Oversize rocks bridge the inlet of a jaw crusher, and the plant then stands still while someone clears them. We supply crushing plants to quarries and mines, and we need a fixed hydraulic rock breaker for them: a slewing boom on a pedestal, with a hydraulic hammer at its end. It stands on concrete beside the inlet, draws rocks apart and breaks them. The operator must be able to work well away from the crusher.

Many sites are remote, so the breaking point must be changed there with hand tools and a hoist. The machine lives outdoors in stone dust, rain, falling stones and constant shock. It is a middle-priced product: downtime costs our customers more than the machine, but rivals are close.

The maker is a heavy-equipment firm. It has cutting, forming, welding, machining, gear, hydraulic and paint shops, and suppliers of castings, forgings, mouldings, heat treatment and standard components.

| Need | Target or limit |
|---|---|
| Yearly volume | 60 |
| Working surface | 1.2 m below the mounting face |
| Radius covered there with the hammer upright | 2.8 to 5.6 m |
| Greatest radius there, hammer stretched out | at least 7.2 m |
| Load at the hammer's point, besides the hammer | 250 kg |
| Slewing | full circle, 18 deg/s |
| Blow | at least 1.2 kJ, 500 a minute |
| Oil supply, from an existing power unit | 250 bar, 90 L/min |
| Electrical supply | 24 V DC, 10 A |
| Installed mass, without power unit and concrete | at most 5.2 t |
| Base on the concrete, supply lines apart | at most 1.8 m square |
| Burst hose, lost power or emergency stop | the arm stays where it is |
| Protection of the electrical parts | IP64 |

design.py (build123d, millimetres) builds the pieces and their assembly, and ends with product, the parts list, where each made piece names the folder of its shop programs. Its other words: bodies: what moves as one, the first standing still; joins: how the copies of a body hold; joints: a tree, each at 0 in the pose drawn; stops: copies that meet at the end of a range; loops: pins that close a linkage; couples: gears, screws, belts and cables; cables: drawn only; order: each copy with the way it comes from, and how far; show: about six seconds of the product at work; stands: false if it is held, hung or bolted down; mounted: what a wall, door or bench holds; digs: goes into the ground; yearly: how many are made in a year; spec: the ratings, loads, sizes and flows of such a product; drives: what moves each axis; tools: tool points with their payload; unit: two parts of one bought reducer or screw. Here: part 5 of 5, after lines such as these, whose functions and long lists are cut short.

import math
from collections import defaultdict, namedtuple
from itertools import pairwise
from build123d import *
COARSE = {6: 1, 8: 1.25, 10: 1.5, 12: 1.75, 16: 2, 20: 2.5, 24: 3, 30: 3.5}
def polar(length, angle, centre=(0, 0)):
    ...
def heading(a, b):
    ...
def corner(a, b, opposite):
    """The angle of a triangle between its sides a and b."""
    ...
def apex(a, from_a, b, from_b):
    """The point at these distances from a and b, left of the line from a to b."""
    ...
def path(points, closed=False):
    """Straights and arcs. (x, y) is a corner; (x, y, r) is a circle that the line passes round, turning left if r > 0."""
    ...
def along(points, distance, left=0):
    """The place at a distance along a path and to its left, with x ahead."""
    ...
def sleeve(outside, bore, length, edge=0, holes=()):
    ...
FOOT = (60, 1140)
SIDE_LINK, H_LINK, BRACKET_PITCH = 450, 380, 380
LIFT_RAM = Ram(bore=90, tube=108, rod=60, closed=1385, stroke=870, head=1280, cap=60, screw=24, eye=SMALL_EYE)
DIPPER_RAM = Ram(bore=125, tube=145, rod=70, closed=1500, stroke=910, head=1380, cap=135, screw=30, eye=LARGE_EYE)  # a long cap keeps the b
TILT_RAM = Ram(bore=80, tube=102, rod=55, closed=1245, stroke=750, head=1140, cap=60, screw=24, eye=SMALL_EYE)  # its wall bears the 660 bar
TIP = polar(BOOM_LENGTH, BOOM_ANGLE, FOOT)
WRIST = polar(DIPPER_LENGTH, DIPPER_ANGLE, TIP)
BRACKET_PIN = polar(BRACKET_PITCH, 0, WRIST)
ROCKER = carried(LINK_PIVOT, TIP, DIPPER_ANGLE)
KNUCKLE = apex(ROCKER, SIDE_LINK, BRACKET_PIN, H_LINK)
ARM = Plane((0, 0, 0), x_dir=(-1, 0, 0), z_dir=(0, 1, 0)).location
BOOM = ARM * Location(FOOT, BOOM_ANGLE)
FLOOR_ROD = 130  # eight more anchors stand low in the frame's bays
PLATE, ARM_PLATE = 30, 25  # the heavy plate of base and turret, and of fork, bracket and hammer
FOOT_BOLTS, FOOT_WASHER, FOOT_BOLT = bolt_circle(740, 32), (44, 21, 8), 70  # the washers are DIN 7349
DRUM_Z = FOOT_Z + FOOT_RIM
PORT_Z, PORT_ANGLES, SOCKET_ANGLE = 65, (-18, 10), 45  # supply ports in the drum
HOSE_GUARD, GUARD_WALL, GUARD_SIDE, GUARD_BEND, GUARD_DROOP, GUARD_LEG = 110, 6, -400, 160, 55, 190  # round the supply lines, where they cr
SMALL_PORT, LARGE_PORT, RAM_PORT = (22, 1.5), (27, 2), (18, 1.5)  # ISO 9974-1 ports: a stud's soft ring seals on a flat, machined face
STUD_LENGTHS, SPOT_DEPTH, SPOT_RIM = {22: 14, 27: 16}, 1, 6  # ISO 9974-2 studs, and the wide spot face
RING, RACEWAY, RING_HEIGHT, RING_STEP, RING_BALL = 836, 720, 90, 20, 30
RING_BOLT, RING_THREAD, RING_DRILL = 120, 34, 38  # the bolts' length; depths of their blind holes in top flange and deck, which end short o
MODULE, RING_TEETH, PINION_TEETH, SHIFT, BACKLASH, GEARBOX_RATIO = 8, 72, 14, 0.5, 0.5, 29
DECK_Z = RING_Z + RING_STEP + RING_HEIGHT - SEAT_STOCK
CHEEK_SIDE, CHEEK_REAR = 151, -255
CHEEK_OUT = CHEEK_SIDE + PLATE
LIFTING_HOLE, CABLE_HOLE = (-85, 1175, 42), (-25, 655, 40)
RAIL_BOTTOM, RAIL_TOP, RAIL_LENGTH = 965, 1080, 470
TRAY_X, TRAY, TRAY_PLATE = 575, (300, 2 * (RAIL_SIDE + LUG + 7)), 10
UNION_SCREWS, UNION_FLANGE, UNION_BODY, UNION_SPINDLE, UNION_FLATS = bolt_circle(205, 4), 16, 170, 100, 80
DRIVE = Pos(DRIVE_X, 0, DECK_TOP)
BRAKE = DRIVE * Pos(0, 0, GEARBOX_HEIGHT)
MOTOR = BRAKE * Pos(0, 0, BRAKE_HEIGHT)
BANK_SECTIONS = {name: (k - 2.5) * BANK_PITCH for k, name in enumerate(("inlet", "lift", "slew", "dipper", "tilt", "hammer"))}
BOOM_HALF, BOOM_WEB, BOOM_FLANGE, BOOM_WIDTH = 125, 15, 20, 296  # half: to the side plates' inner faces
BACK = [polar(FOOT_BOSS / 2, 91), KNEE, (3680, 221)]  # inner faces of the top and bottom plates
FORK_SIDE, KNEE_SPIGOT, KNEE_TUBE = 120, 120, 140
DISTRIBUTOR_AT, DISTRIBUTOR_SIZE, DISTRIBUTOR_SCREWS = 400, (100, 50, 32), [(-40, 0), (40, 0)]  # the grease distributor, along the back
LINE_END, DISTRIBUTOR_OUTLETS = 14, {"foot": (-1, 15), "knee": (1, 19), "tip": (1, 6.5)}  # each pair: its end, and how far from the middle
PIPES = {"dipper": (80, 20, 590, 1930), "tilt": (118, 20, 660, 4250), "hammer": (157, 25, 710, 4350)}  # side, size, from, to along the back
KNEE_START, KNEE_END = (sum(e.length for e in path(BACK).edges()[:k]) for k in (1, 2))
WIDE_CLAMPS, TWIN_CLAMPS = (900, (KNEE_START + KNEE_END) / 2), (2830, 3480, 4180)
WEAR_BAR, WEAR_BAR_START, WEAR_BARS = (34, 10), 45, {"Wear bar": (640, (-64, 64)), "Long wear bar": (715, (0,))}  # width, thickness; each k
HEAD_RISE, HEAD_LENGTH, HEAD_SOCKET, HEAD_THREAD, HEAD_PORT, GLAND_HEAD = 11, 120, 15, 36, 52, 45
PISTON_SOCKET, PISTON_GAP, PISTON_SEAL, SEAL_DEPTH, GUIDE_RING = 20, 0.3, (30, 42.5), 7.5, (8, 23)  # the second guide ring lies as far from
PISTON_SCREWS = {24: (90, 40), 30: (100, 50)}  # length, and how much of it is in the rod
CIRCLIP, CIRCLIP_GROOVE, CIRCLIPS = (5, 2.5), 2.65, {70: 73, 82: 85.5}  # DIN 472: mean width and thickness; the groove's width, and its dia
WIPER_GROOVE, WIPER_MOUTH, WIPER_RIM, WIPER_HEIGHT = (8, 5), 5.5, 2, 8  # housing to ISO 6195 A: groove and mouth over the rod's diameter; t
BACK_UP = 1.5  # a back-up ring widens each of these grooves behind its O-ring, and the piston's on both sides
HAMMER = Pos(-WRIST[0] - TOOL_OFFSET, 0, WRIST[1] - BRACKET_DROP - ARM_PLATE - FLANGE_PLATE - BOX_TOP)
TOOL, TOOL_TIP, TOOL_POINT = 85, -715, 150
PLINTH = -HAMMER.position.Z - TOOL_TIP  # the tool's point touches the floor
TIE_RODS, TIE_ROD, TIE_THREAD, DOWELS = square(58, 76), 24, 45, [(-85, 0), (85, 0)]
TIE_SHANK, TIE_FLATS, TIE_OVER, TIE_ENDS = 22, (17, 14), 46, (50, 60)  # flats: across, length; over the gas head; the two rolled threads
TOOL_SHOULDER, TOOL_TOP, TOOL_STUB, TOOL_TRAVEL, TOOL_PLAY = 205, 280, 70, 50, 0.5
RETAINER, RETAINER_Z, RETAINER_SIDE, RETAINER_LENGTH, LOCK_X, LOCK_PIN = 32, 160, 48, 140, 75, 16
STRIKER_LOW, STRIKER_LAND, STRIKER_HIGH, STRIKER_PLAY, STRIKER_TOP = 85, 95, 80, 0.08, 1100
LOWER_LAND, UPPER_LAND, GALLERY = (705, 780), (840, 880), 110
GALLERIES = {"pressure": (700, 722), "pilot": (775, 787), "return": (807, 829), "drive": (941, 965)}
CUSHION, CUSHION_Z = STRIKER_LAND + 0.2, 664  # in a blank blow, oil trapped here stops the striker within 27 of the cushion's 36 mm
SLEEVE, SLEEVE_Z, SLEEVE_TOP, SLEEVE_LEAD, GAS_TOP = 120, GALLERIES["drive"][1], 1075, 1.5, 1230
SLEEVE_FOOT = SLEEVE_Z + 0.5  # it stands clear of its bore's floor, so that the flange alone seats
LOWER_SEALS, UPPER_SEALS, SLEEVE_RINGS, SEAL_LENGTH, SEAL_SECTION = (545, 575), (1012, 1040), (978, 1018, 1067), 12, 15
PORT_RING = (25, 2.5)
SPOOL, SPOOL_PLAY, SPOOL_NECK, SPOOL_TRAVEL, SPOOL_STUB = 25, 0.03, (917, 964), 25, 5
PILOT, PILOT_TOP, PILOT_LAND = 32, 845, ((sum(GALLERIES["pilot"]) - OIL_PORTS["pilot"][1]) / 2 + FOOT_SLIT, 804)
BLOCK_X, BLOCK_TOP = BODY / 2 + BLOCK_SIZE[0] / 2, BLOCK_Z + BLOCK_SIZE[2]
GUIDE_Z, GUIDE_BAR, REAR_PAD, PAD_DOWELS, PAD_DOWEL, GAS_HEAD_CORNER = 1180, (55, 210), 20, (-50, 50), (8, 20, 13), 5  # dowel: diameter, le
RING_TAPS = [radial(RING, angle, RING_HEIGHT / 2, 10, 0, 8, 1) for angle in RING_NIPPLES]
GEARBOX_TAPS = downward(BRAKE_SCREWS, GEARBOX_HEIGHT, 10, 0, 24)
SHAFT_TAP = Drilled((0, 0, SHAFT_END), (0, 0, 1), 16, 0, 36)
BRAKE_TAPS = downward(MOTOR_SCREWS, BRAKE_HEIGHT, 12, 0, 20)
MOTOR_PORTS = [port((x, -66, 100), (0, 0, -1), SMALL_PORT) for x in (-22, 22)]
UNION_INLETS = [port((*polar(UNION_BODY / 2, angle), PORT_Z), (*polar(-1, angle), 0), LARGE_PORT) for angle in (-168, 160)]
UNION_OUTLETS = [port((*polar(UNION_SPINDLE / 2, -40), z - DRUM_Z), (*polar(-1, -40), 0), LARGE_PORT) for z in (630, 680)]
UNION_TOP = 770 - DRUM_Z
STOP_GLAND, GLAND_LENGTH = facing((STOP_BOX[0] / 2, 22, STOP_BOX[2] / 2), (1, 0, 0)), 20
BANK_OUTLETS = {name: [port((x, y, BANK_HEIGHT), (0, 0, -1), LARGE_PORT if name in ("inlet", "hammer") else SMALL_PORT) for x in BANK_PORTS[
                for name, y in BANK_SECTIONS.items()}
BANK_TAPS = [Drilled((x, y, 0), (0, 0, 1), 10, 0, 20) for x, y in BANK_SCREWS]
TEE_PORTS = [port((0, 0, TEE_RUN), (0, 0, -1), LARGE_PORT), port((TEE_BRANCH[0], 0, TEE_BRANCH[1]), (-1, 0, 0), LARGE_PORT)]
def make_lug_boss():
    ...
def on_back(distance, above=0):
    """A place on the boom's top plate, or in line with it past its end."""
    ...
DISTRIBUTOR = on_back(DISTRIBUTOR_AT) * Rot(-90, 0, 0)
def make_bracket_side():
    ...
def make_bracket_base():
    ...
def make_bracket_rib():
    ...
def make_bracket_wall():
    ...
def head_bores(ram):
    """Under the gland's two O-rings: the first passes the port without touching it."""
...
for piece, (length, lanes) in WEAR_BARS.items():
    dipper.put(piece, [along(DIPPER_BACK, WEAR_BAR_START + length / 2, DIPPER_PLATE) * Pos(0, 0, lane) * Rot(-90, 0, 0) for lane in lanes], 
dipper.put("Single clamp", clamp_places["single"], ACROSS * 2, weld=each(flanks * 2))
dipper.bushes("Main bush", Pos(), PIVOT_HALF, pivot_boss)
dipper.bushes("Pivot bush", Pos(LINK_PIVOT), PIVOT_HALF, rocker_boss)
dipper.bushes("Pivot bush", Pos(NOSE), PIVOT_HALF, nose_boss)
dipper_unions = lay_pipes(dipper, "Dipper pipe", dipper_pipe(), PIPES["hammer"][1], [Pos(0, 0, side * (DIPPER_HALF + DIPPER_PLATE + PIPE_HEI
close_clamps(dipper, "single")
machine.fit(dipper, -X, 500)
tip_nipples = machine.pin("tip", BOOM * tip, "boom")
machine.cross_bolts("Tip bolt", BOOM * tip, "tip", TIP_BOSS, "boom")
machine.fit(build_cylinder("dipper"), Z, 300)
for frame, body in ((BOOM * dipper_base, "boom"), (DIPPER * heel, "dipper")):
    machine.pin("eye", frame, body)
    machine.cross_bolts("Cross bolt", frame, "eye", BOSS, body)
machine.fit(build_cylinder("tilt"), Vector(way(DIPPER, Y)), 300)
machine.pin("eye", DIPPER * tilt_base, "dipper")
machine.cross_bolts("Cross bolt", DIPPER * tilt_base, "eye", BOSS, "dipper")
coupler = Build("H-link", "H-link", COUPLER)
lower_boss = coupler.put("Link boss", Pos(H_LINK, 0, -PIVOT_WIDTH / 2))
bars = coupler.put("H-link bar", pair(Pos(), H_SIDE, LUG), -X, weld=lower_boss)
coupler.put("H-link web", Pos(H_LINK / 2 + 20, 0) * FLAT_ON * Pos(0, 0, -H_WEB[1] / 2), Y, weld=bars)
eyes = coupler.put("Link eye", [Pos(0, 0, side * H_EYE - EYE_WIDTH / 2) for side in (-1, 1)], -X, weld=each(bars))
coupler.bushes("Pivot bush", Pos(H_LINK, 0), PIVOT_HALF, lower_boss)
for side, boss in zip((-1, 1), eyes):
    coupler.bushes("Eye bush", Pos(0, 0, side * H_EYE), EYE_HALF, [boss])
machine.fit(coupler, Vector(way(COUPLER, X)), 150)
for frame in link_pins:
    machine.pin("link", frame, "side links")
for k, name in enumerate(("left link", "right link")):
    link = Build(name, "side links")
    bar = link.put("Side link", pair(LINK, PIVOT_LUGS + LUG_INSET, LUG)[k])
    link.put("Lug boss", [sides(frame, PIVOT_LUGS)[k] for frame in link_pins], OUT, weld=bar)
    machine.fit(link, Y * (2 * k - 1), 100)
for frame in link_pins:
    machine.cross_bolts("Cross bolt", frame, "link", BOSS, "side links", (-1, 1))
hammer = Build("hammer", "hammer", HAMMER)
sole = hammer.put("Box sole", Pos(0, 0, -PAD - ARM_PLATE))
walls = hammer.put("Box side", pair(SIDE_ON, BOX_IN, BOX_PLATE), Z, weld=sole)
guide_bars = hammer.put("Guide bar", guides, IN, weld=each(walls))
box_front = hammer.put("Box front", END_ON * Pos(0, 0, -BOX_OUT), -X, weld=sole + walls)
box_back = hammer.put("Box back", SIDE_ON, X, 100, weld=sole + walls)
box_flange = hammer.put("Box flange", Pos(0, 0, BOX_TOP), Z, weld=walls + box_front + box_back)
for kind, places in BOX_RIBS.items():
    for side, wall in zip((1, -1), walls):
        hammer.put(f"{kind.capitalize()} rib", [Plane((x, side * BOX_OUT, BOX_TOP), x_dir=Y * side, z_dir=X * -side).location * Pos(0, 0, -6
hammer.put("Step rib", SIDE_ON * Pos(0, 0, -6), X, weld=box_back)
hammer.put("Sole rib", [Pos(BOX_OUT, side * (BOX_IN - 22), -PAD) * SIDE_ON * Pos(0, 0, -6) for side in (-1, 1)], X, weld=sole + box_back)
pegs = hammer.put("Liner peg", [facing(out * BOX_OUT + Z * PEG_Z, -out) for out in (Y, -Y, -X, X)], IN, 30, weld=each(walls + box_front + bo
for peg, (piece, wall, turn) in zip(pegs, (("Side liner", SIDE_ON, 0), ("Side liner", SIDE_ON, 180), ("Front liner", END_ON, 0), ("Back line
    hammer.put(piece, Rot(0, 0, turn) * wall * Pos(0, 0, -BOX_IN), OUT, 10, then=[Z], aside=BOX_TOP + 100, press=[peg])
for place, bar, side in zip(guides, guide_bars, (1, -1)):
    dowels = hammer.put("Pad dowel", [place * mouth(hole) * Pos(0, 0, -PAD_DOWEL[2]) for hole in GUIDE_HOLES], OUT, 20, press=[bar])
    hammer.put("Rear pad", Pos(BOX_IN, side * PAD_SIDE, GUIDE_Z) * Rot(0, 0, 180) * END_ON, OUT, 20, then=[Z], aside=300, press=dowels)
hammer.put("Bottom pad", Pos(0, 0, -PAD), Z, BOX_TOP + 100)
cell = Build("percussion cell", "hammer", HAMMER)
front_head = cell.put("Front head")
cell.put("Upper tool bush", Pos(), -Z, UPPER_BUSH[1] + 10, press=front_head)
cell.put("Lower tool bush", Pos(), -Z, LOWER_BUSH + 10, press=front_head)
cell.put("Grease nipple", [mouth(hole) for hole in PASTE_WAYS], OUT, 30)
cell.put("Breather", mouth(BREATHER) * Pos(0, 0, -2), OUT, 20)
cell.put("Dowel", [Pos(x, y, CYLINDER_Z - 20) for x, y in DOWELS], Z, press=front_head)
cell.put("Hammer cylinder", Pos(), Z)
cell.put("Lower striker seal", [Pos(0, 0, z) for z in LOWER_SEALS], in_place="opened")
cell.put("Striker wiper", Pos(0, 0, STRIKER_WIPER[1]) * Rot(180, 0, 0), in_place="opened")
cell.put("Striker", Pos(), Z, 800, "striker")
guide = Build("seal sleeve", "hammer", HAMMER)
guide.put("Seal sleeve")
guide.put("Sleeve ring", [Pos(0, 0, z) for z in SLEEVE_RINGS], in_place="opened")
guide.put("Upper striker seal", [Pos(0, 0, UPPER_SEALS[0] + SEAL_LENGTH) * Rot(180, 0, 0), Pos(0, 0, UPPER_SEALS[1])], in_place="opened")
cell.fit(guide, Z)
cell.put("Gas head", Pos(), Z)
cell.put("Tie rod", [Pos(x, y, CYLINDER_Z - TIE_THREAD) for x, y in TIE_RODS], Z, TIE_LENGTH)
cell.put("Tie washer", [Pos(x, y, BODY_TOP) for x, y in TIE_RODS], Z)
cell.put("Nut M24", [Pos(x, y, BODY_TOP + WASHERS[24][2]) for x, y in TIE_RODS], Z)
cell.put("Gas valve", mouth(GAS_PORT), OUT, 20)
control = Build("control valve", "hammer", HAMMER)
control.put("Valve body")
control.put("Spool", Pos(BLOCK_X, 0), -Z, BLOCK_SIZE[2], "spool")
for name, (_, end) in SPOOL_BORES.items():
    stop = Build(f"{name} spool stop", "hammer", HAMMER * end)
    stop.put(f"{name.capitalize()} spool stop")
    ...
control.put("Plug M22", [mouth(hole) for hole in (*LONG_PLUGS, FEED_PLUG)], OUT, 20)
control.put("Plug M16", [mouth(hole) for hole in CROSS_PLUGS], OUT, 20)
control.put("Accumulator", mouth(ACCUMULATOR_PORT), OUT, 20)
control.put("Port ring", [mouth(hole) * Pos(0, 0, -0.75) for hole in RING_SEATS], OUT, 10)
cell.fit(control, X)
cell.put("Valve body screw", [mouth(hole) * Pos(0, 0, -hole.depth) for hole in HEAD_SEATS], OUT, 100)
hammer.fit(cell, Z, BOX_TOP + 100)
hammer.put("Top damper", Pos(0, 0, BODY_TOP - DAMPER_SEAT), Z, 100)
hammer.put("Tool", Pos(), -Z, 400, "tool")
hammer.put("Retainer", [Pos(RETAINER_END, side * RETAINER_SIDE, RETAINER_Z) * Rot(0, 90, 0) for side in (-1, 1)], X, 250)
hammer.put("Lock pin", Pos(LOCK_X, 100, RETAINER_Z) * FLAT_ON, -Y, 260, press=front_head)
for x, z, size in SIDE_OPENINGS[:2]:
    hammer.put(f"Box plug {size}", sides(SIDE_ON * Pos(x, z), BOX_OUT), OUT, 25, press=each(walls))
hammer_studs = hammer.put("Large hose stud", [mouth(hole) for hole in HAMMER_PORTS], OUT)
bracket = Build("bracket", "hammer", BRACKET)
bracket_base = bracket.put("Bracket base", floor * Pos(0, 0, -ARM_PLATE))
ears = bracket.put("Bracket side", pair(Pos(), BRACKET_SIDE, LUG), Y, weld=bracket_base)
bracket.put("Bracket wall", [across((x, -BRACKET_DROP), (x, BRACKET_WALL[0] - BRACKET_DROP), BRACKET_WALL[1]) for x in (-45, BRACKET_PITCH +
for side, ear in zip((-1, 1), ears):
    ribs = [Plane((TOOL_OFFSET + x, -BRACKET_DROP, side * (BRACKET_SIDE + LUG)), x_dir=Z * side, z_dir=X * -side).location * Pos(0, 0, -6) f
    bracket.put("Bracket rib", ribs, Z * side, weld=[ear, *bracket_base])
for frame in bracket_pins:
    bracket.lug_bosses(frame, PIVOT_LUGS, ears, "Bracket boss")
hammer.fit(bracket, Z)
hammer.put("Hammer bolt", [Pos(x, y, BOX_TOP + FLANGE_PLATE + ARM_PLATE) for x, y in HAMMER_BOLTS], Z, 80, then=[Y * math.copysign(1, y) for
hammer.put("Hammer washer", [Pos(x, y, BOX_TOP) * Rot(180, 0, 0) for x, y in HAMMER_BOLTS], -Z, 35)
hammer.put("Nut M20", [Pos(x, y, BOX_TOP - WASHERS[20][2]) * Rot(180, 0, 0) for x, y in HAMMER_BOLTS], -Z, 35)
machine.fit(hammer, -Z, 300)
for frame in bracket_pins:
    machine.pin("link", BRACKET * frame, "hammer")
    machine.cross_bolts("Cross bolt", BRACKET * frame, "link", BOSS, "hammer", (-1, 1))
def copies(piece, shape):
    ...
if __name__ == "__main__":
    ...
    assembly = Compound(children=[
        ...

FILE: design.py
        *copies("Box back", make_box_back()),  # Box back
        *copies("Box flange", make_box_flange()),  # Box flange
        *copies("Long rib", make_long_rib()),  # Long rib
        *copies("Short rib", make_short_rib()),  # Short rib
        *copies("Step rib", make_step_rib()),  # Step rib
        *copies("Sole rib", make_sole_rib()),  # Sole rib
        *copies("Liner peg", make_liner_peg()),  # Liner peg
        *copies("Side liner", make_side_liner()),  # Side liner
        *copies("Front liner", make_front_liner()),  # Front liner
        *copies("Back liner", make_back_liner()),  # Back liner
        *copies("Guide bar", make_guide_bar()),  # Guide bar
        *copies("Pad dowel", stud(PAD_DOWEL[0], 0, PAD_DOWEL[1])),  # Pad dowel
        *copies("Rear pad", make_rear_pad()),  # Rear pad
        *copies("Bottom pad", make_bottom_pad()),  # Bottom pad
        *copies("Front head", make_front_head()),  # Front head
        *copies("Upper tool bush", make_upper_tool_bush()),  # Upper tool bush
        *copies("Lower tool bush", make_lower_tool_bush()),  # Lower tool bush
        *copies("Breather", make_breather()),  # Breather
        *copies("Dowel", stud(16, 0, 40)),  # Dowel
        *copies("Hammer cylinder", make_hammer_cylinder()),  # Hammer cylinder
        *copies("Lower striker seal", lip_seal(STRIKER_LOW, STRIKER_LOW + SEAL_SECTION, SEAL_LENGTH)),  # Lower striker seal
        *copies("Striker wiper", wiper(STRIKER_LOW)),  # Striker wiper
        *copies("Striker", make_striker()),  # Striker
        *copies("Seal sleeve", make_seal_sleeve()),  # Seal sleeve
        *copies("Sleeve ring", o_ring(SLEEVE - 7, 4)),  # Sleeve ring
        *copies("Upper striker seal", lip_seal(STRIKER_HIGH, STRIKER_HIGH + SEAL_SECTION, SEAL_LENGTH)),  # Upper striker seal
        *copies("Gas head", make_gas_head()),  # Gas head
        *copies("Tie rod", make_tie_rod()),  # Tie rod
        *copies("Tie washer", sleeve(*WASHERS[24])),  # Tie washer
        *copies("Gas valve", make_gas_valve()),  # Gas valve
        *copies("Valve body", make_valve_body()),  # Valve body
        *copies("Spool", make_spool()),  # Spool
        *copies("Lower spool stop", make_lower_spool_stop()),  # Lower spool stop
        *copies("Lower stop ring", o_ring(*stop_cord(PILOT))),  # Lower stop ring
        *copies("Upper spool stop", make_upper_spool_stop()),  # Upper spool stop
        *copies("Upper stop ring", o_ring(*stop_cord(SPOOL))),  # Upper stop ring
        *copies("Stop cover", make_stop_cover()),  # Stop cover
        *copies("Stop screw", cap_screw(8, 35)),  # Stop screw
        *copies("Plug M22", plug(22, 12)),  # Plug M22
        *copies("Accumulator", make_accumulator()),  # Accumulator
        *copies("Port ring", o_ring(*PORT_RING)),  # Port ring
        *copies("Valve body screw", cap_screw(12, 75)),  # Valve body screw
        *copies("Top damper", make_top_damper()),  # Top damper
        *copies("Tool", make_tool()),  # Tool
        *copies("Retainer", make_retainer()),  # Retainer
        *copies("Lock pin", sleeve(LOCK_PIN, LOCK_PIN - 6, 200, 1)),  # Lock pin
        *copies("Box plug 36", blanking_plug(SIDE_OPENINGS[0][2])),  # Box plug 36
        *copies("Box plug 52", blanking_plug(SIDE_OPENINGS[1][2])),  # Box plug 52
        *copies("Bracket base", make_bracket_base()),  # Bracket base
        *copies("Bracket side", make_bracket_side()),  # Bracket side
        *copies("Bracket wall", make_bracket_wall()),  # Bracket wall
        *copies("Bracket rib", make_bracket_rib()),  # Bracket rib
        *copies("Bracket boss", make_lug_boss()),  # Bracket boss
        *copies("Hammer bolt", hex_bolt(20, 75)),  # Hammer bolt
        *copies("Hammer washer", sleeve(*WASHERS[20])),  # Hammer washer
        *copies("Nut M20", hex_nut(20)),  # Nut M20
    ])


# ---------------------------------------------------------------- hoses and leads
def via(body, *points):
    return [(body, list(point)) for point in points]


def end_of(copy, reach=HOSE_END):
    """A fitting's mouth, and the way out of it."""
    place = AT[copy] * (ELBOW_END if "elbow" in copy else Pos(0, 0, reach))
    return BODY_OF[copy], local(place, 0, 0, 0), way(place, Z)


def run(size, start, stops, end):
    """A hose or lead that passes each stop in the mean of the ways in and out."""
    points = [Vector(stop[1]) for stop in (start, *stops, end)]
    ways = [((b - a).normalized() + (c - b).normalized()).normalized() for a, b, c in zip(points, points[1:], points[2:])]
    middle = [[stop[0], stop[1], list(stop[2]) if len(stop) > 2 else [round(v, 3) for v in ahead]] for stop, ahead in zip(stops, ways)]
    through = [start, *middle, (*end[:2], [-v for v in end[2]])]
    return {"d": size, "finish": "black rubber", "through": [[body, spot(Pos(), *point), ahead] for body, point, ahead in through]}


def hose(size, start, end, *stops):
    return run(size, end_of(start), [stop for some in stops for stop in some], end_of(end))


# Compact hose to ISO 18752, 280 bar: DN12 bends to a radius of 90, DN19 to 120. No route is tighter.
HOSE, LARGE_HOSE, GREASE_LINE, LEAD, COIL_LEAD, AERIAL = 22, 28, 8, 9, 6, 3
# The arches lean to one side, and are long enough for the boom right down.
ARCHES = {
    "dipper": [(590, -100, 1585), (605, -435, 1750), (375, -425, 1890), (105, -125, 1950)],
    "tilt": [(615, -90, 1630), (625, -405, 1830), (385, -410, 1955), (115, -105, 2010)],
    "hammer": [(695, -75, 1625), (695, -370, 1860), (430, -375, 2035), (110, -105, 2055)],
}
RETURN_ARCH = [(780, -340, 1690), (720, -320, 1855), (550, -160, 1985), (175, 245, 2130)]
TURRET_HOSES = {
    "inlet": [[(185, -120, 675), (320, -150, 685), (410, -205, 750), (500, -330, 940), (560, -355, 1120), (550, -290, 1225)],
              [(185, -120, 630), (310, -145, 645), (430, -190, 715), (530, -325, 935), (598, -375, 1085), (610, -335, 1185)]],
    "slew": [[(320, -45, 1190)], [(525, -25, 1380), (345, -40, 1325), (240, -60, 1170)]],
    "lift": [[(305, -90, 1220), (175, -95, 1105), (60, -55, 925), (-60, -15, 845)], [(520, -80, 1380), (325, -105, 1295), (195, -125, 1090), (90, -90, 880), (-55, -35, 795)]],
}
# The lift cylinders' hoses loop under their base pin, and unwind as the boom comes down
LIFT_LOOPS = {
    "left lift": [[(-380, -20, 590), (-480, -40, 585), (-540, -80, 670), (-480, -150, 800), (-435, -190, 895)],
                  [(-350, -50, 590), (-470, -60, 595), (-515, -105, 680), (-385, -200, 830), (-380, -230, 885)]],
    "right lift": [[(-390, 15, 588), (-505, 25, 598), (-545, 70, 695), (-385, 185, 835), (-380, 230, 890)],
                   [(-360, 60, 585), (-470, 80, 595), (-515, 120, 705), (-475, 160, 810), (-440, 190, 895)]],
}
PEDESTAL_LOOPS = [[(95, -240), (-55, -215)], [(120, 225), (-30, 215)]]  # round the union


def grease_line(name, side, nipple, below, distances, *stops):
    """From the distributor to a nipple, tucked under the edge of the boom's back."""
    outlet = BOOM * DISTRIBUTOR * distributor_outlet(name, side)
    over = [(BOOM * on_back(DISTRIBUTOR_AT + ahead - 3 * below, above), out) for ahead, above, out in ((175, 10, 55), (235, 8, 140), (290, -12, 162)) if distances]
    tucked = [BOOM * on_back(distance, -BOOM_FLANGE - below) * Pos(0, 0, side * (FORK_SIDE + ARM_PLATE + GREASE_LINE / 2)) for distance in distances]
    way_on = [*via("boom", *(local(place, 0, 0, side * out) for place, out in over)), *(("boom", local(place, 0, 0, 0), way(place, X)) for place in tucked), *via("boom", *stops)]
    return run(GREASE_LINE, ("boom", local(outlet, 0, 0, LINE_END), way(outlet, Z)), way_on, end_of(nipple, NIPPLE_TOP))


CABLES = []
for k, side in enumerate((-1, 1)):
    # From the valve bank over the boom's foot to the pipes on its back; the hammer's return comes back to the tee on the inlet
    for name, arch in ARCHES.items():
        start, end = BANK_SECTIONS[name], side * PIPES[name][0]
        stops = [(x + 40 * k * share, y + start + (end - start) * (1 - share), z - 45 * (1 - k) * share) for (x, y, z), share in zip(arch, (0.95, 0.7, 0.35, 0.1))]
        stops = RETURN_ARCH if bank_ends[name][k] == hammer_return else stops
        CABLES.append(hose(LARGE_HOSE if name == "hammer" else HOSE, bank_ends[name][k], boom_unions[name][0][k], via("turret", *stops[:2]), via("boom", *stops[2:])))
    # Along the arm
    CABLES += [
        hose(HOSE, boom_unions["dipper"][1][k], RAM_PARTS["dipper"]["studs"][1 - k], via("boom", (-1300, side * 75, 3085), (-1490, side * 60, 3200)), via("dipper barrel", (-1700, side * 42, 3215))),
        hose(HOSE, boom_unions["tilt"][1][k], RAM_PARTS["tilt"]["studs"][1 - k], via("boom", (-3630, side * 122, 3230)),
             via("dipper", (-3930, side * 125, 3190), (-4130, side * 110, 2990), (-4130, side * 80, 2740)), via("tilt barrel", (-3930, side * 45, 2440))),
        hose(LARGE_HOSE, boom_unions["hammer"][1][k], dipper_unions[0][k], via("boom", (-3620, side * 165, 3160), (-3700, side * 170, 3040)),
             via("dipper", (-3635, side * 170, 2880), (-3480, side * 155, 2730), (-3410, side * 140, 2560))),
        hose(LARGE_HOSE, dipper_unions[1][k], hammer_studs[k], via("dipper", (-2830, side * 165, 1580), (-2690, side * 205, 1230)),
             via("hammer", (-2520, side * 215, 950), (-2340, side * 180, 720), (-2330, side * 110, 500), (-2460, side * 50, 400))),
    ]
    # On the turret: supply and return, slew motor, and the lift cylinders by way of the manifold
    CABLES += [
        hose(LARGE_HOSE, union_outlets[1 - k], bank_ends["inlet"][k], via("turret", *TURRET_HOSES["inlet"][k])),
        hose(HOSE, bank_ends["slew"][k], motor_studs[1 - k], via("turret", *TURRET_HOSES["slew"][k])),
        hose(HOSE, bank_ends["lift"][k], tee_inlets[1 - k], via("turret", *TURRET_HOSES["lift"][k])),
    ]
    for (name, loops), outlets in zip(LIFT_LOOPS.items(), (tee_outlets[:2], tee_outlets[2:])):
        CABLES.append(hose(HOSE, outlets[k], RAM_PARTS[name]["studs"][k], via("turret", *loops[k][:2]), via(f"{name} barrel", *loops[k][2:])))
    # In the pedestal
    CABLES.append(hose(LARGE_HOSE, drum_inner[k], union_inlets[k], via("base", *((x, y, DRUM_Z + PORT_Z) for x, y in PEDESTAL_LOOPS[k]))))
    # Grease for the boom's foot, the lift cylinder's rod eye and the tip pin; each line has a coupler on its nipple
    CABLES += [
        grease_line("foot", side, foot_nipples[k], 0, (), (-45, side * 15, 1355), (45, side * 15, 1270), (58, side * 15, 1220)),
        grease_line("knee", side, RAM_PARTS[list(LIFT_LOOPS)[k]]["nipple"], 18, (730, 1300), (-860, side * 170, 2580), (-1000, side * 220, 2720), (-1095, side * 237, 2735)),
        grease_line("tip", side, tip_nipples[k], 8, (760, KNEE_START, WIDE_CLAMPS[1], KNEE_END, path(BACK).length), (-3380, side * 170, 3075), (-3480, side * 235, 3055), (-3545, side * 255, 3050)),
    ]


def to_power_unit(size, start, stops, side):
    """Over the frame, through the guard and a little to one side in it, down the plinth, and off along the floor."""
    length = path(GUARD_PATH).length
    guarded = [GUARD * along(GUARD_PATH, distance) * Pos(0, -25, side) for distance in (0, GUARD_LEG, length)]
    down = [local(GUARD, outward, up, side) for outward, up in ((1020, -250), (1020, 250 - PLINTH), (1290, size / 2 - PLINTH))]
    return run(size, start, [*via("base", *stops), *(("base", local(place, 0, 0, 0), way(place, X)) for place in guarded), *via("base", *down[:2])], ("base", down[2], way(GUARD, -X)))


SUPPLY = [[(510, -230, 290), (470, -400, 200), (300, -500, 160)], [(560, 45, 315), (660, -170, 270), (600, -400, 180), (365, -520, 160)]]
CABLES += [to_power_unit(LARGE_HOSE, end_of(fitting), stops, side) for fitting, stops, side in zip(drum_outer, SUPPLY, (20, -10))]

PLUG_END, COIL_X, COIL_Z = local(RECEIVER_PLUG, 0, 0, 90), TRAY_X - 150, RAIL_TOP + TRAY_PLATE + 50
HOLE_X, HOLE_Z = -CABLE_HOLE[0], CABLE_HOLE[1]


def from_receiver(size, in_plug, in_hole, outside, inside, end):
    """A lead from the receiver's plug through the hole in the cheek; in both it lies a little off the middle."""
    through = [(HOLE_X + in_hole[0], y, HOLE_Z + in_hole[1]) for y in (-CHEEK_OUT, -CHEEK_SIDE)]
    return run(size, ("turret", Vector(PLUG_END) + Vector(in_plug), [0, 0, -1]), via("turret", *outside, *through, *inside), end)

CABLES += [
    to_power_unit(LEAD, end_of("Supply plug-1", PLUG_LENGTH), [(600, 150, 300), (710, -150, 220), (640, -430, 160), (390, -550, 155)], -31),
    run(LEAD, ("base", local(SOCKET, 0, 0, -12), way(SOCKET, -Z)), via("base", (150, 170, 340), (85, 125, 320)), ("base", [*polar(UNION_BODY / 2, 60), DRUM_Z + PORT_Z], [*polar(1, 60), 0])),
    # A pilot hose from the motor's valve lets off the brake; its two fittings are left out
    run(LEAD, ("turret", local(MOTOR, 40, -55, 70), [1, 0, 0]), via("turret", local(MOTOR, 110, -50, 50), local(MOTOR, 130, -40, -5)), ("turret", local(BRAKE, *polar(82.5, -20), 35), [*polar(1, -20), 0])),
    # From the receiver to the slip ring, to the coils and to the stop button
    from_receiver(LEAD, (LEAD / 2, -2), (0, 8), [(-75, -235, 685), (0, -240, 665)], [(5, -80, 680), (-45, -95, 810), (-15, -30, 845)], ("turret", [0, 0, DRUM_Z + UNION_TOP], [0, 0, 1])),
    from_receiver(LEAD, (-LEAD / 2, -2), (0, -8), [(-95, -240, 655), (0, -255, 640)], [(40, -90, 660), (90, -80, 770), (145, -120, 900), (220, -135, 1040), (330, -135, 1125)],
                  ("turret", [COIL_X, BANK_SECTIONS["inlet"] - 8, COIL_Z], [-1, 0, 0])),
    from_receiver(COIL_LEAD, (0, 6), (-9, 0), [(-80, -225, 675), (-5, -240, 650)], [(-5, -85, 655), (-65, 10, 675), (-5, 105, 725), (200, 135, 855), (325, 155, 925), (415, 195, 1000)],
                  ("turret", local(STOP * STOP_GLAND, 0, 0, GLAND_LENGTH), way(STOP * STOP_GLAND, Z))),
    # The wire aerial; its end is tucked in beside the case
    run(AERIAL, ("turret", local(RECEIVER, 0, 112, 40), way(RECEIVER, Y)), via("turret", *(local(RECEIVER, *point) for point in ((5, 145, 55), (25, 125, 90), (42, 60, 92), (62, 10, 88), (80, -10, 70)))),
        ("turret", local(RECEIVER, 75, -25, 20), way(RECEIVER, Z))),
    *(run(COIL_LEAD, ("turret", [COIL_X, a + 3, COIL_Z], [-1, 0, 0]), via("turret", (COIL_X - 22, (a + b) / 2, COIL_Z)), ("turret", [COIL_X, b - 3, COIL_Z], [-1, 0, 0])) for a, b in pairwise(BANK_SECTIONS.values())),
]


# ---------------------------------------------------------------- the product
RED, BLACK, PRIMER, ZINC, BRIGHT, DARK = "#e0232a paint", "#141416 paint", "#5f4d40 paint", "zinc steel", "steel", "blackened steel"
S235, S355, C45, ALLOY, CASE = "mild steel S235", "structural steel S355", "steel C45", "alloy steel 42CrMo4", "case-hardening steel 16MnCr5"
KINDS = {"Lift": LIFT_RAM, "Dipper": DIPPER_RAM, "Tilt": TILT_RAM}


def made(material, finish, *names):
    return {name: {"folder": name.lower().replace(" ", "_").replace("-", "_"), "material": material, "finish": finish} for name in names}


def of_each_ram(*parts):
    return [f"{kind} {part}" for kind in KINDS for part in parts]


def thread(male, size, pitch, start, end):
    return {"male": male, "d": size, "pitch": pitch, "from": list(start), "to": list(end)}


def tapped(holes):
    return [thread(False, hole.d, hole.pitch or COARSE[hole.d], hole.at, Vector(hole.at) + Vector(hole.along) * hole.thread) for hole in holes]


def bought(name, finish=ZINC, grams=None, threads=None, material="steel"):
    return {"bought": name, "finish": finish, "material": material, **({"grams": grams} if grams else {}), **({"threads": threads} if threads else {})}


def screwed_in(name, size, length, finish=ZINC, grams=None):
    return bought(name, finish, grams, [thread(True, *size, (0, 0, 0), (0, 0, -length))])


def standard(name, finish=DARK):
    return {"bought": name, "finish": finish}


def seal(name, material="TPU", finish="#2458b0 plastic"):
    return bought(name, finish, material=material)


def ring(bore, cord):
    return {"bought": f"ORING {bore}x{cord}", "finish": "black rubber", "material": "rubber NBR"}


RING_UNIT = f"four-point ball slewing ring {RACEWAY} mm, inner teeth module {MODULE} x {RING_TEETH}, flanks and roots induction hardened to 55 HRC"
GEARBOX_UNIT = f"planetary slew gearbox {GEARBOX_RATIO}:1, 5000 N m"
BRAKE_UNIT = "spring-applied multi-disc brake 160 N m"
MOTOR_UNIT = "orbital hydraulic motor 50 cm3, 210 bar, with counterbalance valve"
UNION_UNIT = "two-way hydraulic rotary union DN20, 250 bar, with four-way slip ring 24 V 10 A"
RECEIVER_UNIT = "radio remote receiver 24 V with fuse 10 A, 10 proportional outputs of 1.5 A and stop relay, IP65"
STOP_UNIT = "boxed emergency stop button 40 mm, latching, two break contacts 24 V 4 A, IP66"

# Screws and studs are class 10.9, the piston screws 12.9, and go into tapped holes with thread locker, as the glands and tie rods do.
# M20 and M24 nuts are class 10, on hardened washers, with thread locker. Tie rods are tightened to 800 N m, piston screws to 1,000 (M24) and 2,000 (M30).
# O-rings are 90 Shore A.
PIECES = {
    **made(S355, PRIMER, "End beam", "Long beam", "Cross beam", "Frame tie", "Anchor lug"),
    **made(S355, "#94825f paint", "Seat ring"),
    **made(S355, BLACK, "Base plate", "Riser", "Foot flange", "Drum", "Port boss", "Top flange", "Deck", "Drive seat", "Skirt", "Cheek", "Front plate", "Gusset", "Shelf rail", "Cheek boss", "Lift boss",
           "Deck cover", "Union fork", "Tray", "Keeper", "Pin collar", "Manifold", "Bracket base", "Bracket side", "Bracket wall", "Bracket rib", "Bracket boss", "Base eye", "Rod eye",
           "Dipper base eye", "Dipper rod eye", *of_each_ram("barrel", "band", "head", "cap")),
    **made(S355, RED, "Boom belly", "Boom back", "Boom foot side", "Boom rear side", "Boom knee side", "Boom front side", "Boom fork", "Side pad", "Knee tube", "Rear baffle",
           "Front baffle", "Boom end plate", "Foot boss", "Knee boss", "Tip boss", "Boom lug", "Lug boss", "Wide clamp", "Wide cap", "Twin clamp", "Twin cap", "Single clamp", "Single cap",
           "Dipper front", "Dipper back", "Dipper side", "Dipper nose side", "Dipper baffle", "Nose boss", "Pivot boss", "Link boss", "Heel lug", "Tilt lug", *WEAR_BARS,
           "H-link bar", "H-link web", "Link eye", "Side link", "Box sole", "Box side", "Box front", "Box back", "Box flange", "Long rib", "Short rib", "Step rib", "Sole rib", "Liner peg", "Guide bar"),
    **made(S235, RED, "Backing angle"),
    **made(S235, BLACK, "Boom dipper pipe", "Boom tilt pipe", "Boom hammer pipe", "Dipper pipe", "Base feed", *of_each_ram("feed")),
    **made(S355, BRIGHT, "Pinion plate"),
    **made(S355, DARK, "Stop cover"),
    **made("aluminium 5052-H32", "aluminium", "Name plate"),
    **made(ALLOY, DARK, "Eye pin", "Link pin", "Lift pin", "Knee pin", "Tip pin", "Foot pin"),
    **made(C45, "chrome", *of_each_ram("rod")),
    **made("phosphor bronze", "bronze", "Eye bush", "Pivot bush", "Main bush"),
    **made("cast iron", BLACK, *of_each_ram("gland")),
    **made(C45, BRIGHT, *of_each_ram("piston")),
    **made(ALLOY, DARK, "Front head"),
    **made(CASE, DARK, "Hammer cylinder"),
    **made(ALLOY, DARK, "Gas head", "Valve body", "Tie rod", "Tool", "Retainer"),
    **made(ALLOY, BRIGHT, "Pinion", "Seal sleeve", "Lower spool stop", "Upper spool stop", "Cap ring", "Dipper cap ring", *of_each_ram("cushion ring")),
    **made(CASE, BRIGHT, "Striker", "Spool", "Upper tool bush", "Lower tool bush"),
    **made("PA6", "black plastic", "Side liner", "Front liner", "Back liner", "Rear pad"),
    **made("TPU", "#c8922a plastic", "Bottom pad", "Top damper"),
    "Inner ring": bought(RING_UNIT, BRIGHT, 95000),
    "Outer ring": bought(RING_UNIT, BLACK, 86000, tapped(RING_TAPS)),
    "Gearbox case": bought(GEARBOX_UNIT, BLACK, 42000, tapped(GEARBOX_TAPS)),
    "Gearbox output": bought(GEARBOX_UNIT, BRIGHT, 7500, tapped([SHAFT_TAP])),
    "Gearbox input": bought(GEARBOX_UNIT, BRIGHT, 800),
    "Brake case": bought(BRAKE_UNIT, BLACK, 8500, tapped(BRAKE_TAPS)),
    "Brake discs": bought(BRAKE_UNIT, BRIGHT, 2000),
    "Motor case": bought(MOTOR_UNIT, BLACK, 6500, tapped(MOTOR_PORTS)),
    "Motor shaft": bought(MOTOR_UNIT, BRIGHT, 1500),
    "Union body": bought(UNION_UNIT, BLACK, 22000, tapped(UNION_INLETS)),
    "Union spindle": bought(UNION_UNIT, BLACK, 24000, tapped(UNION_OUTLETS)),
    "Valve bank": bought("proportional valve with four double-acting sections and one single-acting, 120 L/min, 250 bar, coils 24 V 1.2 A, with normally open dump valve, port reliefs and hand levers",
                         "#2a2b2e paint", 38000, tapped([*sum(BANK_OUTLETS.values(), []), *BANK_TAPS])),
    "Return tee": bought("adjustable run tee, stud and two ports ISO 9974 M27x2", threads=[thread(True, *LARGE_PORT, (0, 0, 0), (0, 0, -STUD_LENGTHS[27])), *tapped(TEE_PORTS)]),
    "Holding valve": bought("double counterbalance valve 90 L/min, 350 bar", BLACK, 2800, tapped(VALVE_INLETS)),
    "Receiver": bought(RECEIVER_UNIT, "#f26a1b plastic", 1200, material="PA6-GF30"),
    "Receiver plug": bought(RECEIVER_UNIT, "#9a9ca0 paint", 350, material="aluminium A380"),
    "Stop box": bought(STOP_UNIT, "#f2c21b plastic", 180, material="PC"),
    "Stop button": bought(STOP_UNIT, "#c8141a plastic", 40, material="PC"),
    "Grease distributor": bought("progressive grease distributor, six outlets", ZINC, 1100),
    "Breather": screwed_in("breather plug M16x1.5 with sintered filter and check valve", (BREATHER.d, BREATHER.pitch), 12, "bronze"),
    "Accumulator": screwed_in("hydraulic bladder accumulator 0.3 L, 210 bar", LARGE_PORT, STUD_LENGTHS[27], DARK, 2600),
    "Gas valve": screwed_in("nitrogen charging valve M16x1.5", (16, 1.5), 12),
    "Hose stud": screwed_in("hose end DN12 on a stud adaptor ISO 9974-2 M22x1.5", SMALL_PORT, STUD_LENGTHS[22]),
    "Hose elbow": screwed_in("90 degree hose end DN12 on a stud adaptor ISO 9974-2 M22x1.5", SMALL_PORT, STUD_LENGTHS[22]),
    "Large hose stud": screwed_in("hose end DN19 on a stud adaptor ISO 9974-2 M27x2", LARGE_PORT, STUD_LENGTHS[27]),
    "Large hose elbow": screwed_in("90 degree hose end DN19 on a stud adaptor ISO 9974-2 M27x2", LARGE_PORT, STUD_LENGTHS[27]),
    "Pipe union 20": bought("cutting-ring union 20S with hose end DN12"),
    "Pipe union 25": bought("cutting-ring union 25S with hose end DN19"),
    "Cap banjo": screwed_in("banjo elbow 16S with hollow bolt M18x1.5, long", RAM_PORT, 12, BLACK),
    "Head banjo": screwed_in("banjo elbow 16S with hollow bolt M18x1.5", RAM_PORT, 12, BLACK),
    "Plug M16": screwed_in("sealing plug DIN 908 M16x1.5", (16, 1.5), 12),
    "Plug M22": screwed_in("sealing plug DIN 908 M22x1.5", SMALL_PORT, 12),
    **{name: screwed_in(f"socket cap screw ISO 4762 M{size}x{length}, class 12.9", (size, COARSE[size]), length, DARK)
       for name, (size, (length, _)) in zip(("Piston screw", "Dipper piston screw"), PISTON_SCREWS.items())},
    "Lock pin": bought("heavy spring pin ISO 8752 16x200, 16.5 across when free", DARK),
    "Grease nipple": screwed_in("grease nipple DIN 71412 M10x1", (10, 1), 6),
    "Supply socket": bought("keyed panel socket M20x1.5 for the 24 V DC supply, 12 A, four poles and earth, IP67", ZINC, 45,
                            [thread(True, 20, 1.5, (0, 0, 0), (0, 0, -12)), thread(True, 22, 1.5, (0, 0, SOCKET_FACE), (0, 0, 8))]),
    "Supply plug": bought("keyed supply plug 24 V DC 12 A, four poles and earth, IP67", "black plastic", 50, [thread(False, 22, 1.5, (0, 0, COUPLING), (0, 0, SOCKET_FACE))], "PA6"),
    "Hose guard": seal("hose protection sleeve 98x110, 360 long", "rubber EPDM", "black rubber"),
    "Deck plug": seal("blanking plug for a 65 mm hole", "rubber NBR", "black rubber"),
    **{f"Box plug {size}": seal(f"blanking plug for a {size} mm hole", "rubber NBR", "black rubber") for _, _, size in SIDE_OPENINGS[:2]},
    "Grommet": seal("cable grommet for a 40 mm hole", "rubber EPDM", "black rubber"),
    "Dust seal": seal("pin dust seal 60x68x4", "rubber NBR", "black rubber"),
    "Main dust seal": seal("pin dust seal 70x78x4", "rubber NBR", "black rubber"),
    "Lower striker seal": seal("U-seal 85x100x12"),
    "Striker wiper": seal("wiper 85x93x5/8"),
    "Upper striker seal": seal("U-seal 80x95x12"),
    "Sleeve ring": ring(SLEEVE - 7, 4),
    "Port ring": ring(*PORT_RING),
    **{f"{name.capitalize()} stop ring": ring(*stop_cord(size)) for name, (size, _) in SPOOL_BORES.items()},
    **{f"{kind} rod seal": seal(f"rod seal {ram.rod}x{ram.rod + 10}x10") for kind, ram in KINDS.items()},
    **{f"{kind} wiper": seal(f"wiper {ram.rod}x{ram.rod + WIPER_GROOVE[0]}x5/8") for kind, ram in KINDS.items()},
    **{f"{kind} piston seal": seal(f"piston seal {ram.bore}x{ram.bore - 2 * SEAL_DEPTH:g}x12.5 with two anti-extrusion rings, 500 bar") for kind, ram in KINDS.items()},
    **{f"{kind} guide ring": {**seal(f"PTFE guide tape 15x1.5, cut for a {ram.bore} mm bore", "PTFE", "#8a5a2a plastic"), "flexible": True} for kind, ram in KINDS.items()},
    **{f"{kind} {part} ring": ring(*gland_cord(bore)) for kind, ram in KINDS.items() for part, bore in zip(("nose", "gland"), head_bores(ram))},
    **{f"{kind} {place} back-up": {**seal(f"back-up ring {bore:g}x{outside:g}x{BACK_UP}, scarf cut", "acetal (POM)", "white plastic"), "flexible": True}
       for kind, ram in KINDS.items() for place, (outside, bore) in back_up_sizes(ram).items()},
    **{f"Circlip {bore}": {**bought(f"circlip DIN 472 {bore}x{CIRCLIP[1]}", DARK, material="spring steel"), "flexible": True} for bore in CIRCLIPS},
    **{f"{kind} piston ring": ring(ram.rod - 1, 3) for kind, ram in KINDS.items()},
    "Foot washer": bought("hardened thick washer DIN 7349 21x44x8", DARK),
    "Foot bolt": standard(f"ISO4017 M20x{FOOT_BOLT}"),
    "Inner ring bolt": standard(f"ISO4017 M20x{RING_BOLT}"),
    "Outer ring bolt": standard(f"ISO4017 M20x{RING_BOLT}"),
    "Hammer bolt": standard("ISO4017 M20x75"),
    "Bolt M16x40": standard("ISO4017 M16x40"),
    "Gearbox screw": standard("ISO4017 M16x50"),
    "Bolt M12x35": standard("ISO4017 M12x35"),
    "Bolt M12x30": standard("ISO4017 M12x30", ZINC),
    "Bolt M10x25": standard("ISO4017 M10x25", ZINC),
    "Cross bolt": standard("ISO4017 M12x120"),
    "Collar bolt": standard("ISO4017 M12x100"),
    "Tip bolt": standard("ISO4017 M12x140"),
    "Clamp bolt": standard("ISO4017 M8x45", ZINC),
    "Brake screw": standard("ISO4762 M10x90"),
    "Motor screw": standard("ISO4762 M12x30", ZINC),
    "Manifold screw": standard("ISO4762 M10x90"),
    "Screw M8x16": standard("ISO4762 M8x16", ZINC),
    "Screw M6x16": standard("ISO4762 M6x16", ZINC),
    "Band screw": standard("ISO4762 M8x30"),
    "Valve screw": standard("ISO4762 M8x55"),
    "Valve body screw": standard("ISO4762 M12x75"),
    "Stop screw": standard("ISO4762 M8x35"),
    "Cross nut": standard("ISO7040 M12"),
    "Nut M20": standard("ISO4032 M20"),
    "Nut M24": standard("ISO4032 M24"),
    "Anchor rod": standard("ROD M24x200", ZINC),
    "Anchor washer": standard("ISO7089 M24", ZINC),
    "Floor anchor": standard(f"ROD M24x{FLOOR_ROD}", ZINC),
    "Tie washer": standard("ISO7089 M24"),
    "Hammer washer": standard("ISO7089 M20"),
    "Dowel": standard("ISO2338 16x40"),
    "Pad dowel": standard("ISO2338 8x20"),
}
PIECES["Bracket boss"]["folder"] = PIECES["Lug boss"]["folder"]
for kind, ram in KINDS.items():
    PIECES[f"{kind} head"]["threads"] = [thread(False, gland_thread(ram), 2, (0, 0, HEAD_LENGTH), (0, 0, HEAD_LENGTH - HEAD_THREAD))]
    PIECES[f"{kind} gland"]["threads"] = [thread(True, gland_thread(ram), 2, (0, 0, -6), (0, 0, 2 - HEAD_THREAD))]
PIECES["Front head"]["threads"] = tapped(TIE_TAPS)
PIECES["Tie rod"]["threads"] = [thread(True, TIE_ROD, COARSE[TIE_ROD], (0, 0, start), (0, 0, end)) for start, end in ((0, TIE_ENDS[0]), (TIE_LENGTH - TIE_ENDS[1], TIE_LENGTH))]


def swing(pivot, mount):
    """How far the cylinder's two stroke ends open the angle between its pins, seen from the pivot."""
    arms = math.dist(pivot, mount.base), math.dist(pivot, mount.end)
    return [corner(*arms, length) - corner(*arms, math.dist(mount.base, mount.end)) for length in (mount.ram.closed, mount.ram.closed + mount.ram.stroke)]


def tilt_at(turn):
    """The hammer's angle when the side links have turned by so much."""
    knuckle = polar(SIDE_LINK, heading(ROCKER, KNUCKLE) + turn, ROCKER)
    return heading(WRIST, apex(knuckle, H_LINK, WRIST, BRACKET_PITCH))


def inward(low, high):
    return [math.ceil(low * 10) / 10, math.floor(high * 10) / 10]


def hinge(name, on, moves, point, side=0, **more):
    return {"name": name, "type": "hinge", "on": on, "moves": moves, "at": spot(ARM, *point, side), "axis": [0, 1, 0], **more}


def slide(name, on, moves, frame, limits, **more):
    return {"name": name, "type": "slide", "on": on, "moves": moves, "at": spot(frame, 0, 0, 0), "axis": way(frame, Z), "range": [round(v, 3) for v in limits], **more}


def stroke(mount):
    return [round(v, 3) for v in (-extension(mount), mount.ram.stroke - extension(mount))]


def seated(*rams):
    """The oil seats a head's cushion ring before the piston reaches it."""
    return {name: FLOATING[name][1][0] for name in (f"{ram} head ring" for ram in rams)}


STRIKER_RANGE = [CUSHION_Z - LOWER_LAND[0], SLEEVE_FOOT - UPPER_LAND[1]]
RELIEF = 250  # bar
SLEW_RATIO = RING_TEETH / PINION_TEETH
PILOT_OPENS = GALLERIES["pilot"][0] - LOWER_LAND[0]
BLOW = [{"move": move, "seconds": seconds} for move, seconds in (({"striker": PILOT_OPENS + 1}, 0.1), ({"spool": SPOOL_TRAVEL}, 0.03), ({"striker": 0}, 0.04), ({"spool": 0}, 0.03))]

product = {
    "name": "Pedestal hydraulic rock breaker boom",
    "yearly": 60,
    "pieces": PIECES,

    "bodies": {body: [name for name in BODY_OF if BODY_OF[name] == body] for body in dict.fromkeys(BODY_OF.values())},
    "joins": JOINS,
    "joints": [
        {"name": "slew", "type": "hinge", "on": "base", "moves": "turret", "at": spot(Pos(), 0, 0, DECK_Z), "axis": [0, 0, 1], "range": [-180, 180]},
        {"name": "pinion", "type": "hinge", "on": "turret", "moves": "pinion", "at": spot(DRIVE, 0, 0, 0), "axis": [0, 0, 1]},
        {"name": "slew rotor", "type": "hinge", "on": "turret", "moves": "slew rotor", "at": spot(MOTOR, 0, 0, 0), "axis": [0, 0, 1]},
        hinge("boom", "turret", "boom", FOOT, after=seated("left lift", "right lift"), range=inward(*swing(FOOT, MOUNTS["left lift"]))),
        hinge("dipper", "boom", "dipper", TIP, after=seated("dipper"), range=inward(*(-turn for turn in swing(TIP, MOUNTS["dipper"])[::-1]))),
        # With the dipper folded, the hammer meets the boom before the tilt cylinder's stroke ends.
        hinge("tilt", "dipper", "hammer", WRIST, after={"dipper": 45}, range=inward(*(tilt_at(-turn) for turn in swing(ROCKER, MOUNTS["tilt"])[::-1]))),
        hinge("side links", "dipper", "side links", ROCKER),
        hinge("H-link", "side links", "H-link", KNUCKLE),
        *(hinge(f"{name} barrel", mount.on, f"{name} barrel", mount.base, mount.side) for name, mount in MOUNTS.items()),
        *(slide(f"{name} rod", f"{name} barrel", f"{name} rod", ram_frame(mount) * Pos(0, 0, mount.ram.head), stroke(mount), after=seated(name)) for name, mount in MOUNTS.items()),
        *(slide(name, on, name, AT[copy], limits, holds_by="load") for name, (on, limits, copy, *_) in FLOATING.items()),
        slide("striker", "hammer", "striker", HAMMER * Pos(0, 0, LOWER_LAND[0]), STRIKER_RANGE),
        slide("tool", "hammer", "tool", HAMMER, (0, TOOL_TRAVEL), holds_by="load"),
        slide("spool", "hammer", "spool", HAMMER * Pos(BLOCK_X, 0, SPOOL_NECK[0]), (0, SPOOL_TRAVEL), holds_by="load"),
    ],
    "loops": [{"between": ["H-link", "hammer"], "at": spot(ARM, *BRACKET_PIN), "axis": [0, 1, 0]},
              *({"between": [f"{name} rod", mount.pushes], "at": spot(ARM, *mount.end, mount.side), "axis": [0, 1, 0]} for name, mount in MOUNTS.items())],
    "stops": [*({"joint": f"{name} rod", "at": at, "between": [RAM_PARTS[name]["piston"], RAM_PARTS[name][part]]} for name, mount in MOUNTS.items() for at, part in zip(stroke(mount), ("cap", "cushion"))),
              *({"joint": name, "at": at, "between": [copy, stop]} for name, (_, limits, copy, *stops) in FLOATING.items() for at, stop in zip(limits, stops)),
              *({"joint": "striker", "at": at, "between": ["Striker-1", copy]} for at, copy in zip(STRIKER_RANGE, ("Hammer cylinder-1", "Seal sleeve-1"))),
              {"joint": "tool", "at": 0, "between": ["Tool-1", "Retainer-1"]}, {"joint": "tool", "at": TOOL_TRAVEL, "between": ["Tool-1", "Upper tool bush-1"]},
              {"joint": "spool", "at": 0, "between": ["Spool-1", "Lower spool stop-1"]}, {"joint": "spool", "at": SPOOL_TRAVEL, "between": ["Spool-1", "Upper spool stop-1"]}],
    "couples": [{"follows": "pinion", "drive": "slew", "ratio": -SLEW_RATIO, "between": ["Pinion-1", "Inner ring-1"]},
                {"follows": "slew rotor", "drive": "pinion", "ratio": GEARBOX_RATIO, "between": ["Gearbox input-1", "Gearbox output-1"], "unit": True}],
    # Cylinders are rated at 220 bar and peak at the 250 bar relief: boom (both cylinders) and tilt pushing, on the lever arms as drawn; dipper pulling, on its least lever arm.
    # Over their whole ranges, weight and payload ask at most 190 bar of the boom, 190 of the dipper and 205 of the tilt.
    # A port relief limits the dipper's push to 180 bar. Fully out, barrel and rod together buckle at about 3 to 3.6 times their greatest push.
    # A cylinder's brake is its holding valve
    # The slew motor gives 125 N m at 180 bar and 145 at its 210 bar relief, through 149:1. At the relief the hardened teeth bear 1,100 MPa on their flanks.
    # The hammer, charged to 18 bar of nitrogen with the striker on the tool and to 60 bar in its accumulator, strikes about 620 blows a minute of 1.4 kJ on 90 L/min; its relief is 195 bar.
    # The striker is rated by its lifting shoulder at 160 bar; warm gas and 15 bar in the return take 145 bar of that at the top of its stroke.
    "drives": [{"joint": "slew", "by": ["Motor case-1", "Motor shaft-1"], "rated": 17000, "peak": 19500, "speed": 18, "brake": True},
               {"joint": "boom", "by": ["Lift barrel-1", "Lift piston-1"], "rated": 140000, "peak": 160000, "speed": 8, "brake": True},
               {"joint": "dipper", "by": ["Dipper barrel-1", "Dipper piston-1"], "rated": 47000, "peak": 53500, "speed": 14, "brake": True},
               {"joint": "tilt", "by": ["Tilt barrel-1", "Tilt piston-1"], "rated": 38000, "peak": 43000, "speed": 22, "brake": True},
               {"joint": "striker", "by": ["Hammer cylinder-1", "Striker-1"], "rated": 22600, "peak": 27500, "speed": 9500}],
    "tools": [{"on": "Tool-1", "at": spot(HAMMER, 0, 0, TOOL_TIP), "payload_kg": 250}],
    # Oil: 250 bar, 90 L/min, from the 37 kW power unit, by the drum's ports and the rotary union to the valve bank's inlet.
    # Rail: 24 V DC, fused at 10 A in the power unit's cabinet, by the plug and socket on the drum and the union's slip ring to the receiver.
    # The hammer has a single-acting section, so no lever or coil can put pressure on its return, which goes by the tee straight to the union (14 bar at most on the upstroke).
    # Nine of the receiver's outputs (1.5 A) drive the coils (1.2 A, five at a time): two each of lift, slew, dipper and tilt, and the hammer's one.
    # Its stop relay drives the dump valve's coil (1.2 A); all go by one multicore lead.
    # Stop: the relay drops if the transmitter's button or the one beside the hand levers is pressed, or the radio fails. The dump valve then lets all oil back to the tank,
    # so that neither a lever nor a stuck spool moves anything; the holding valves shut and the slew brake sets.
    # The relay's second contact and the button's lie in a loop (24 V, 0.5 A) over the other two ways of slip ring and plug, which holds in the pump's contactor.
    "cables": CABLES,
    "order": machine.steps,
    "show": [{"move": {"slew": 30, "boom": 20, "dipper": 35, "tilt": -25}, "seconds": 1.6},
             {"move": {"slew": -25, "boom": 8, "dipper": 66, "tilt": -74}, "seconds": 1.6},
             {"move": {"boom": -3, "tilt": -63, "tool": TOOL_TRAVEL}, "seconds": 0.7},
             *BLOW * 4,
             {"move": {"slew": -10, "boom": 12, "dipper": 25, "tilt": -37, "tool": 0}, "seconds": 1},
             {"move": {"slew": 0, "boom": 0, "dipper": 0, "tilt": 0}, "seconds": 0.8}],
    "stands": False,
    "mounted": anchors + end_beams + long_beams,
    "digs": ["Tool-1"],
    "spec": {"grams": 4600000, "ip": 64, "volts": 24,
             "loads": [{"in": f"{kind} barrel-1", "bar": RELIEF} for kind in KINDS],
             "flows": [{"of": "hydraulic oil", "bar": RELIEF, "in": spot(AT[a], 0, 0, HOSE_END - 5), "out": spot(AT[b] * ELBOW_END, 0, 0, -5), "bore": 16} for a, b in zip(drum_outer, drum_inner)]},
}
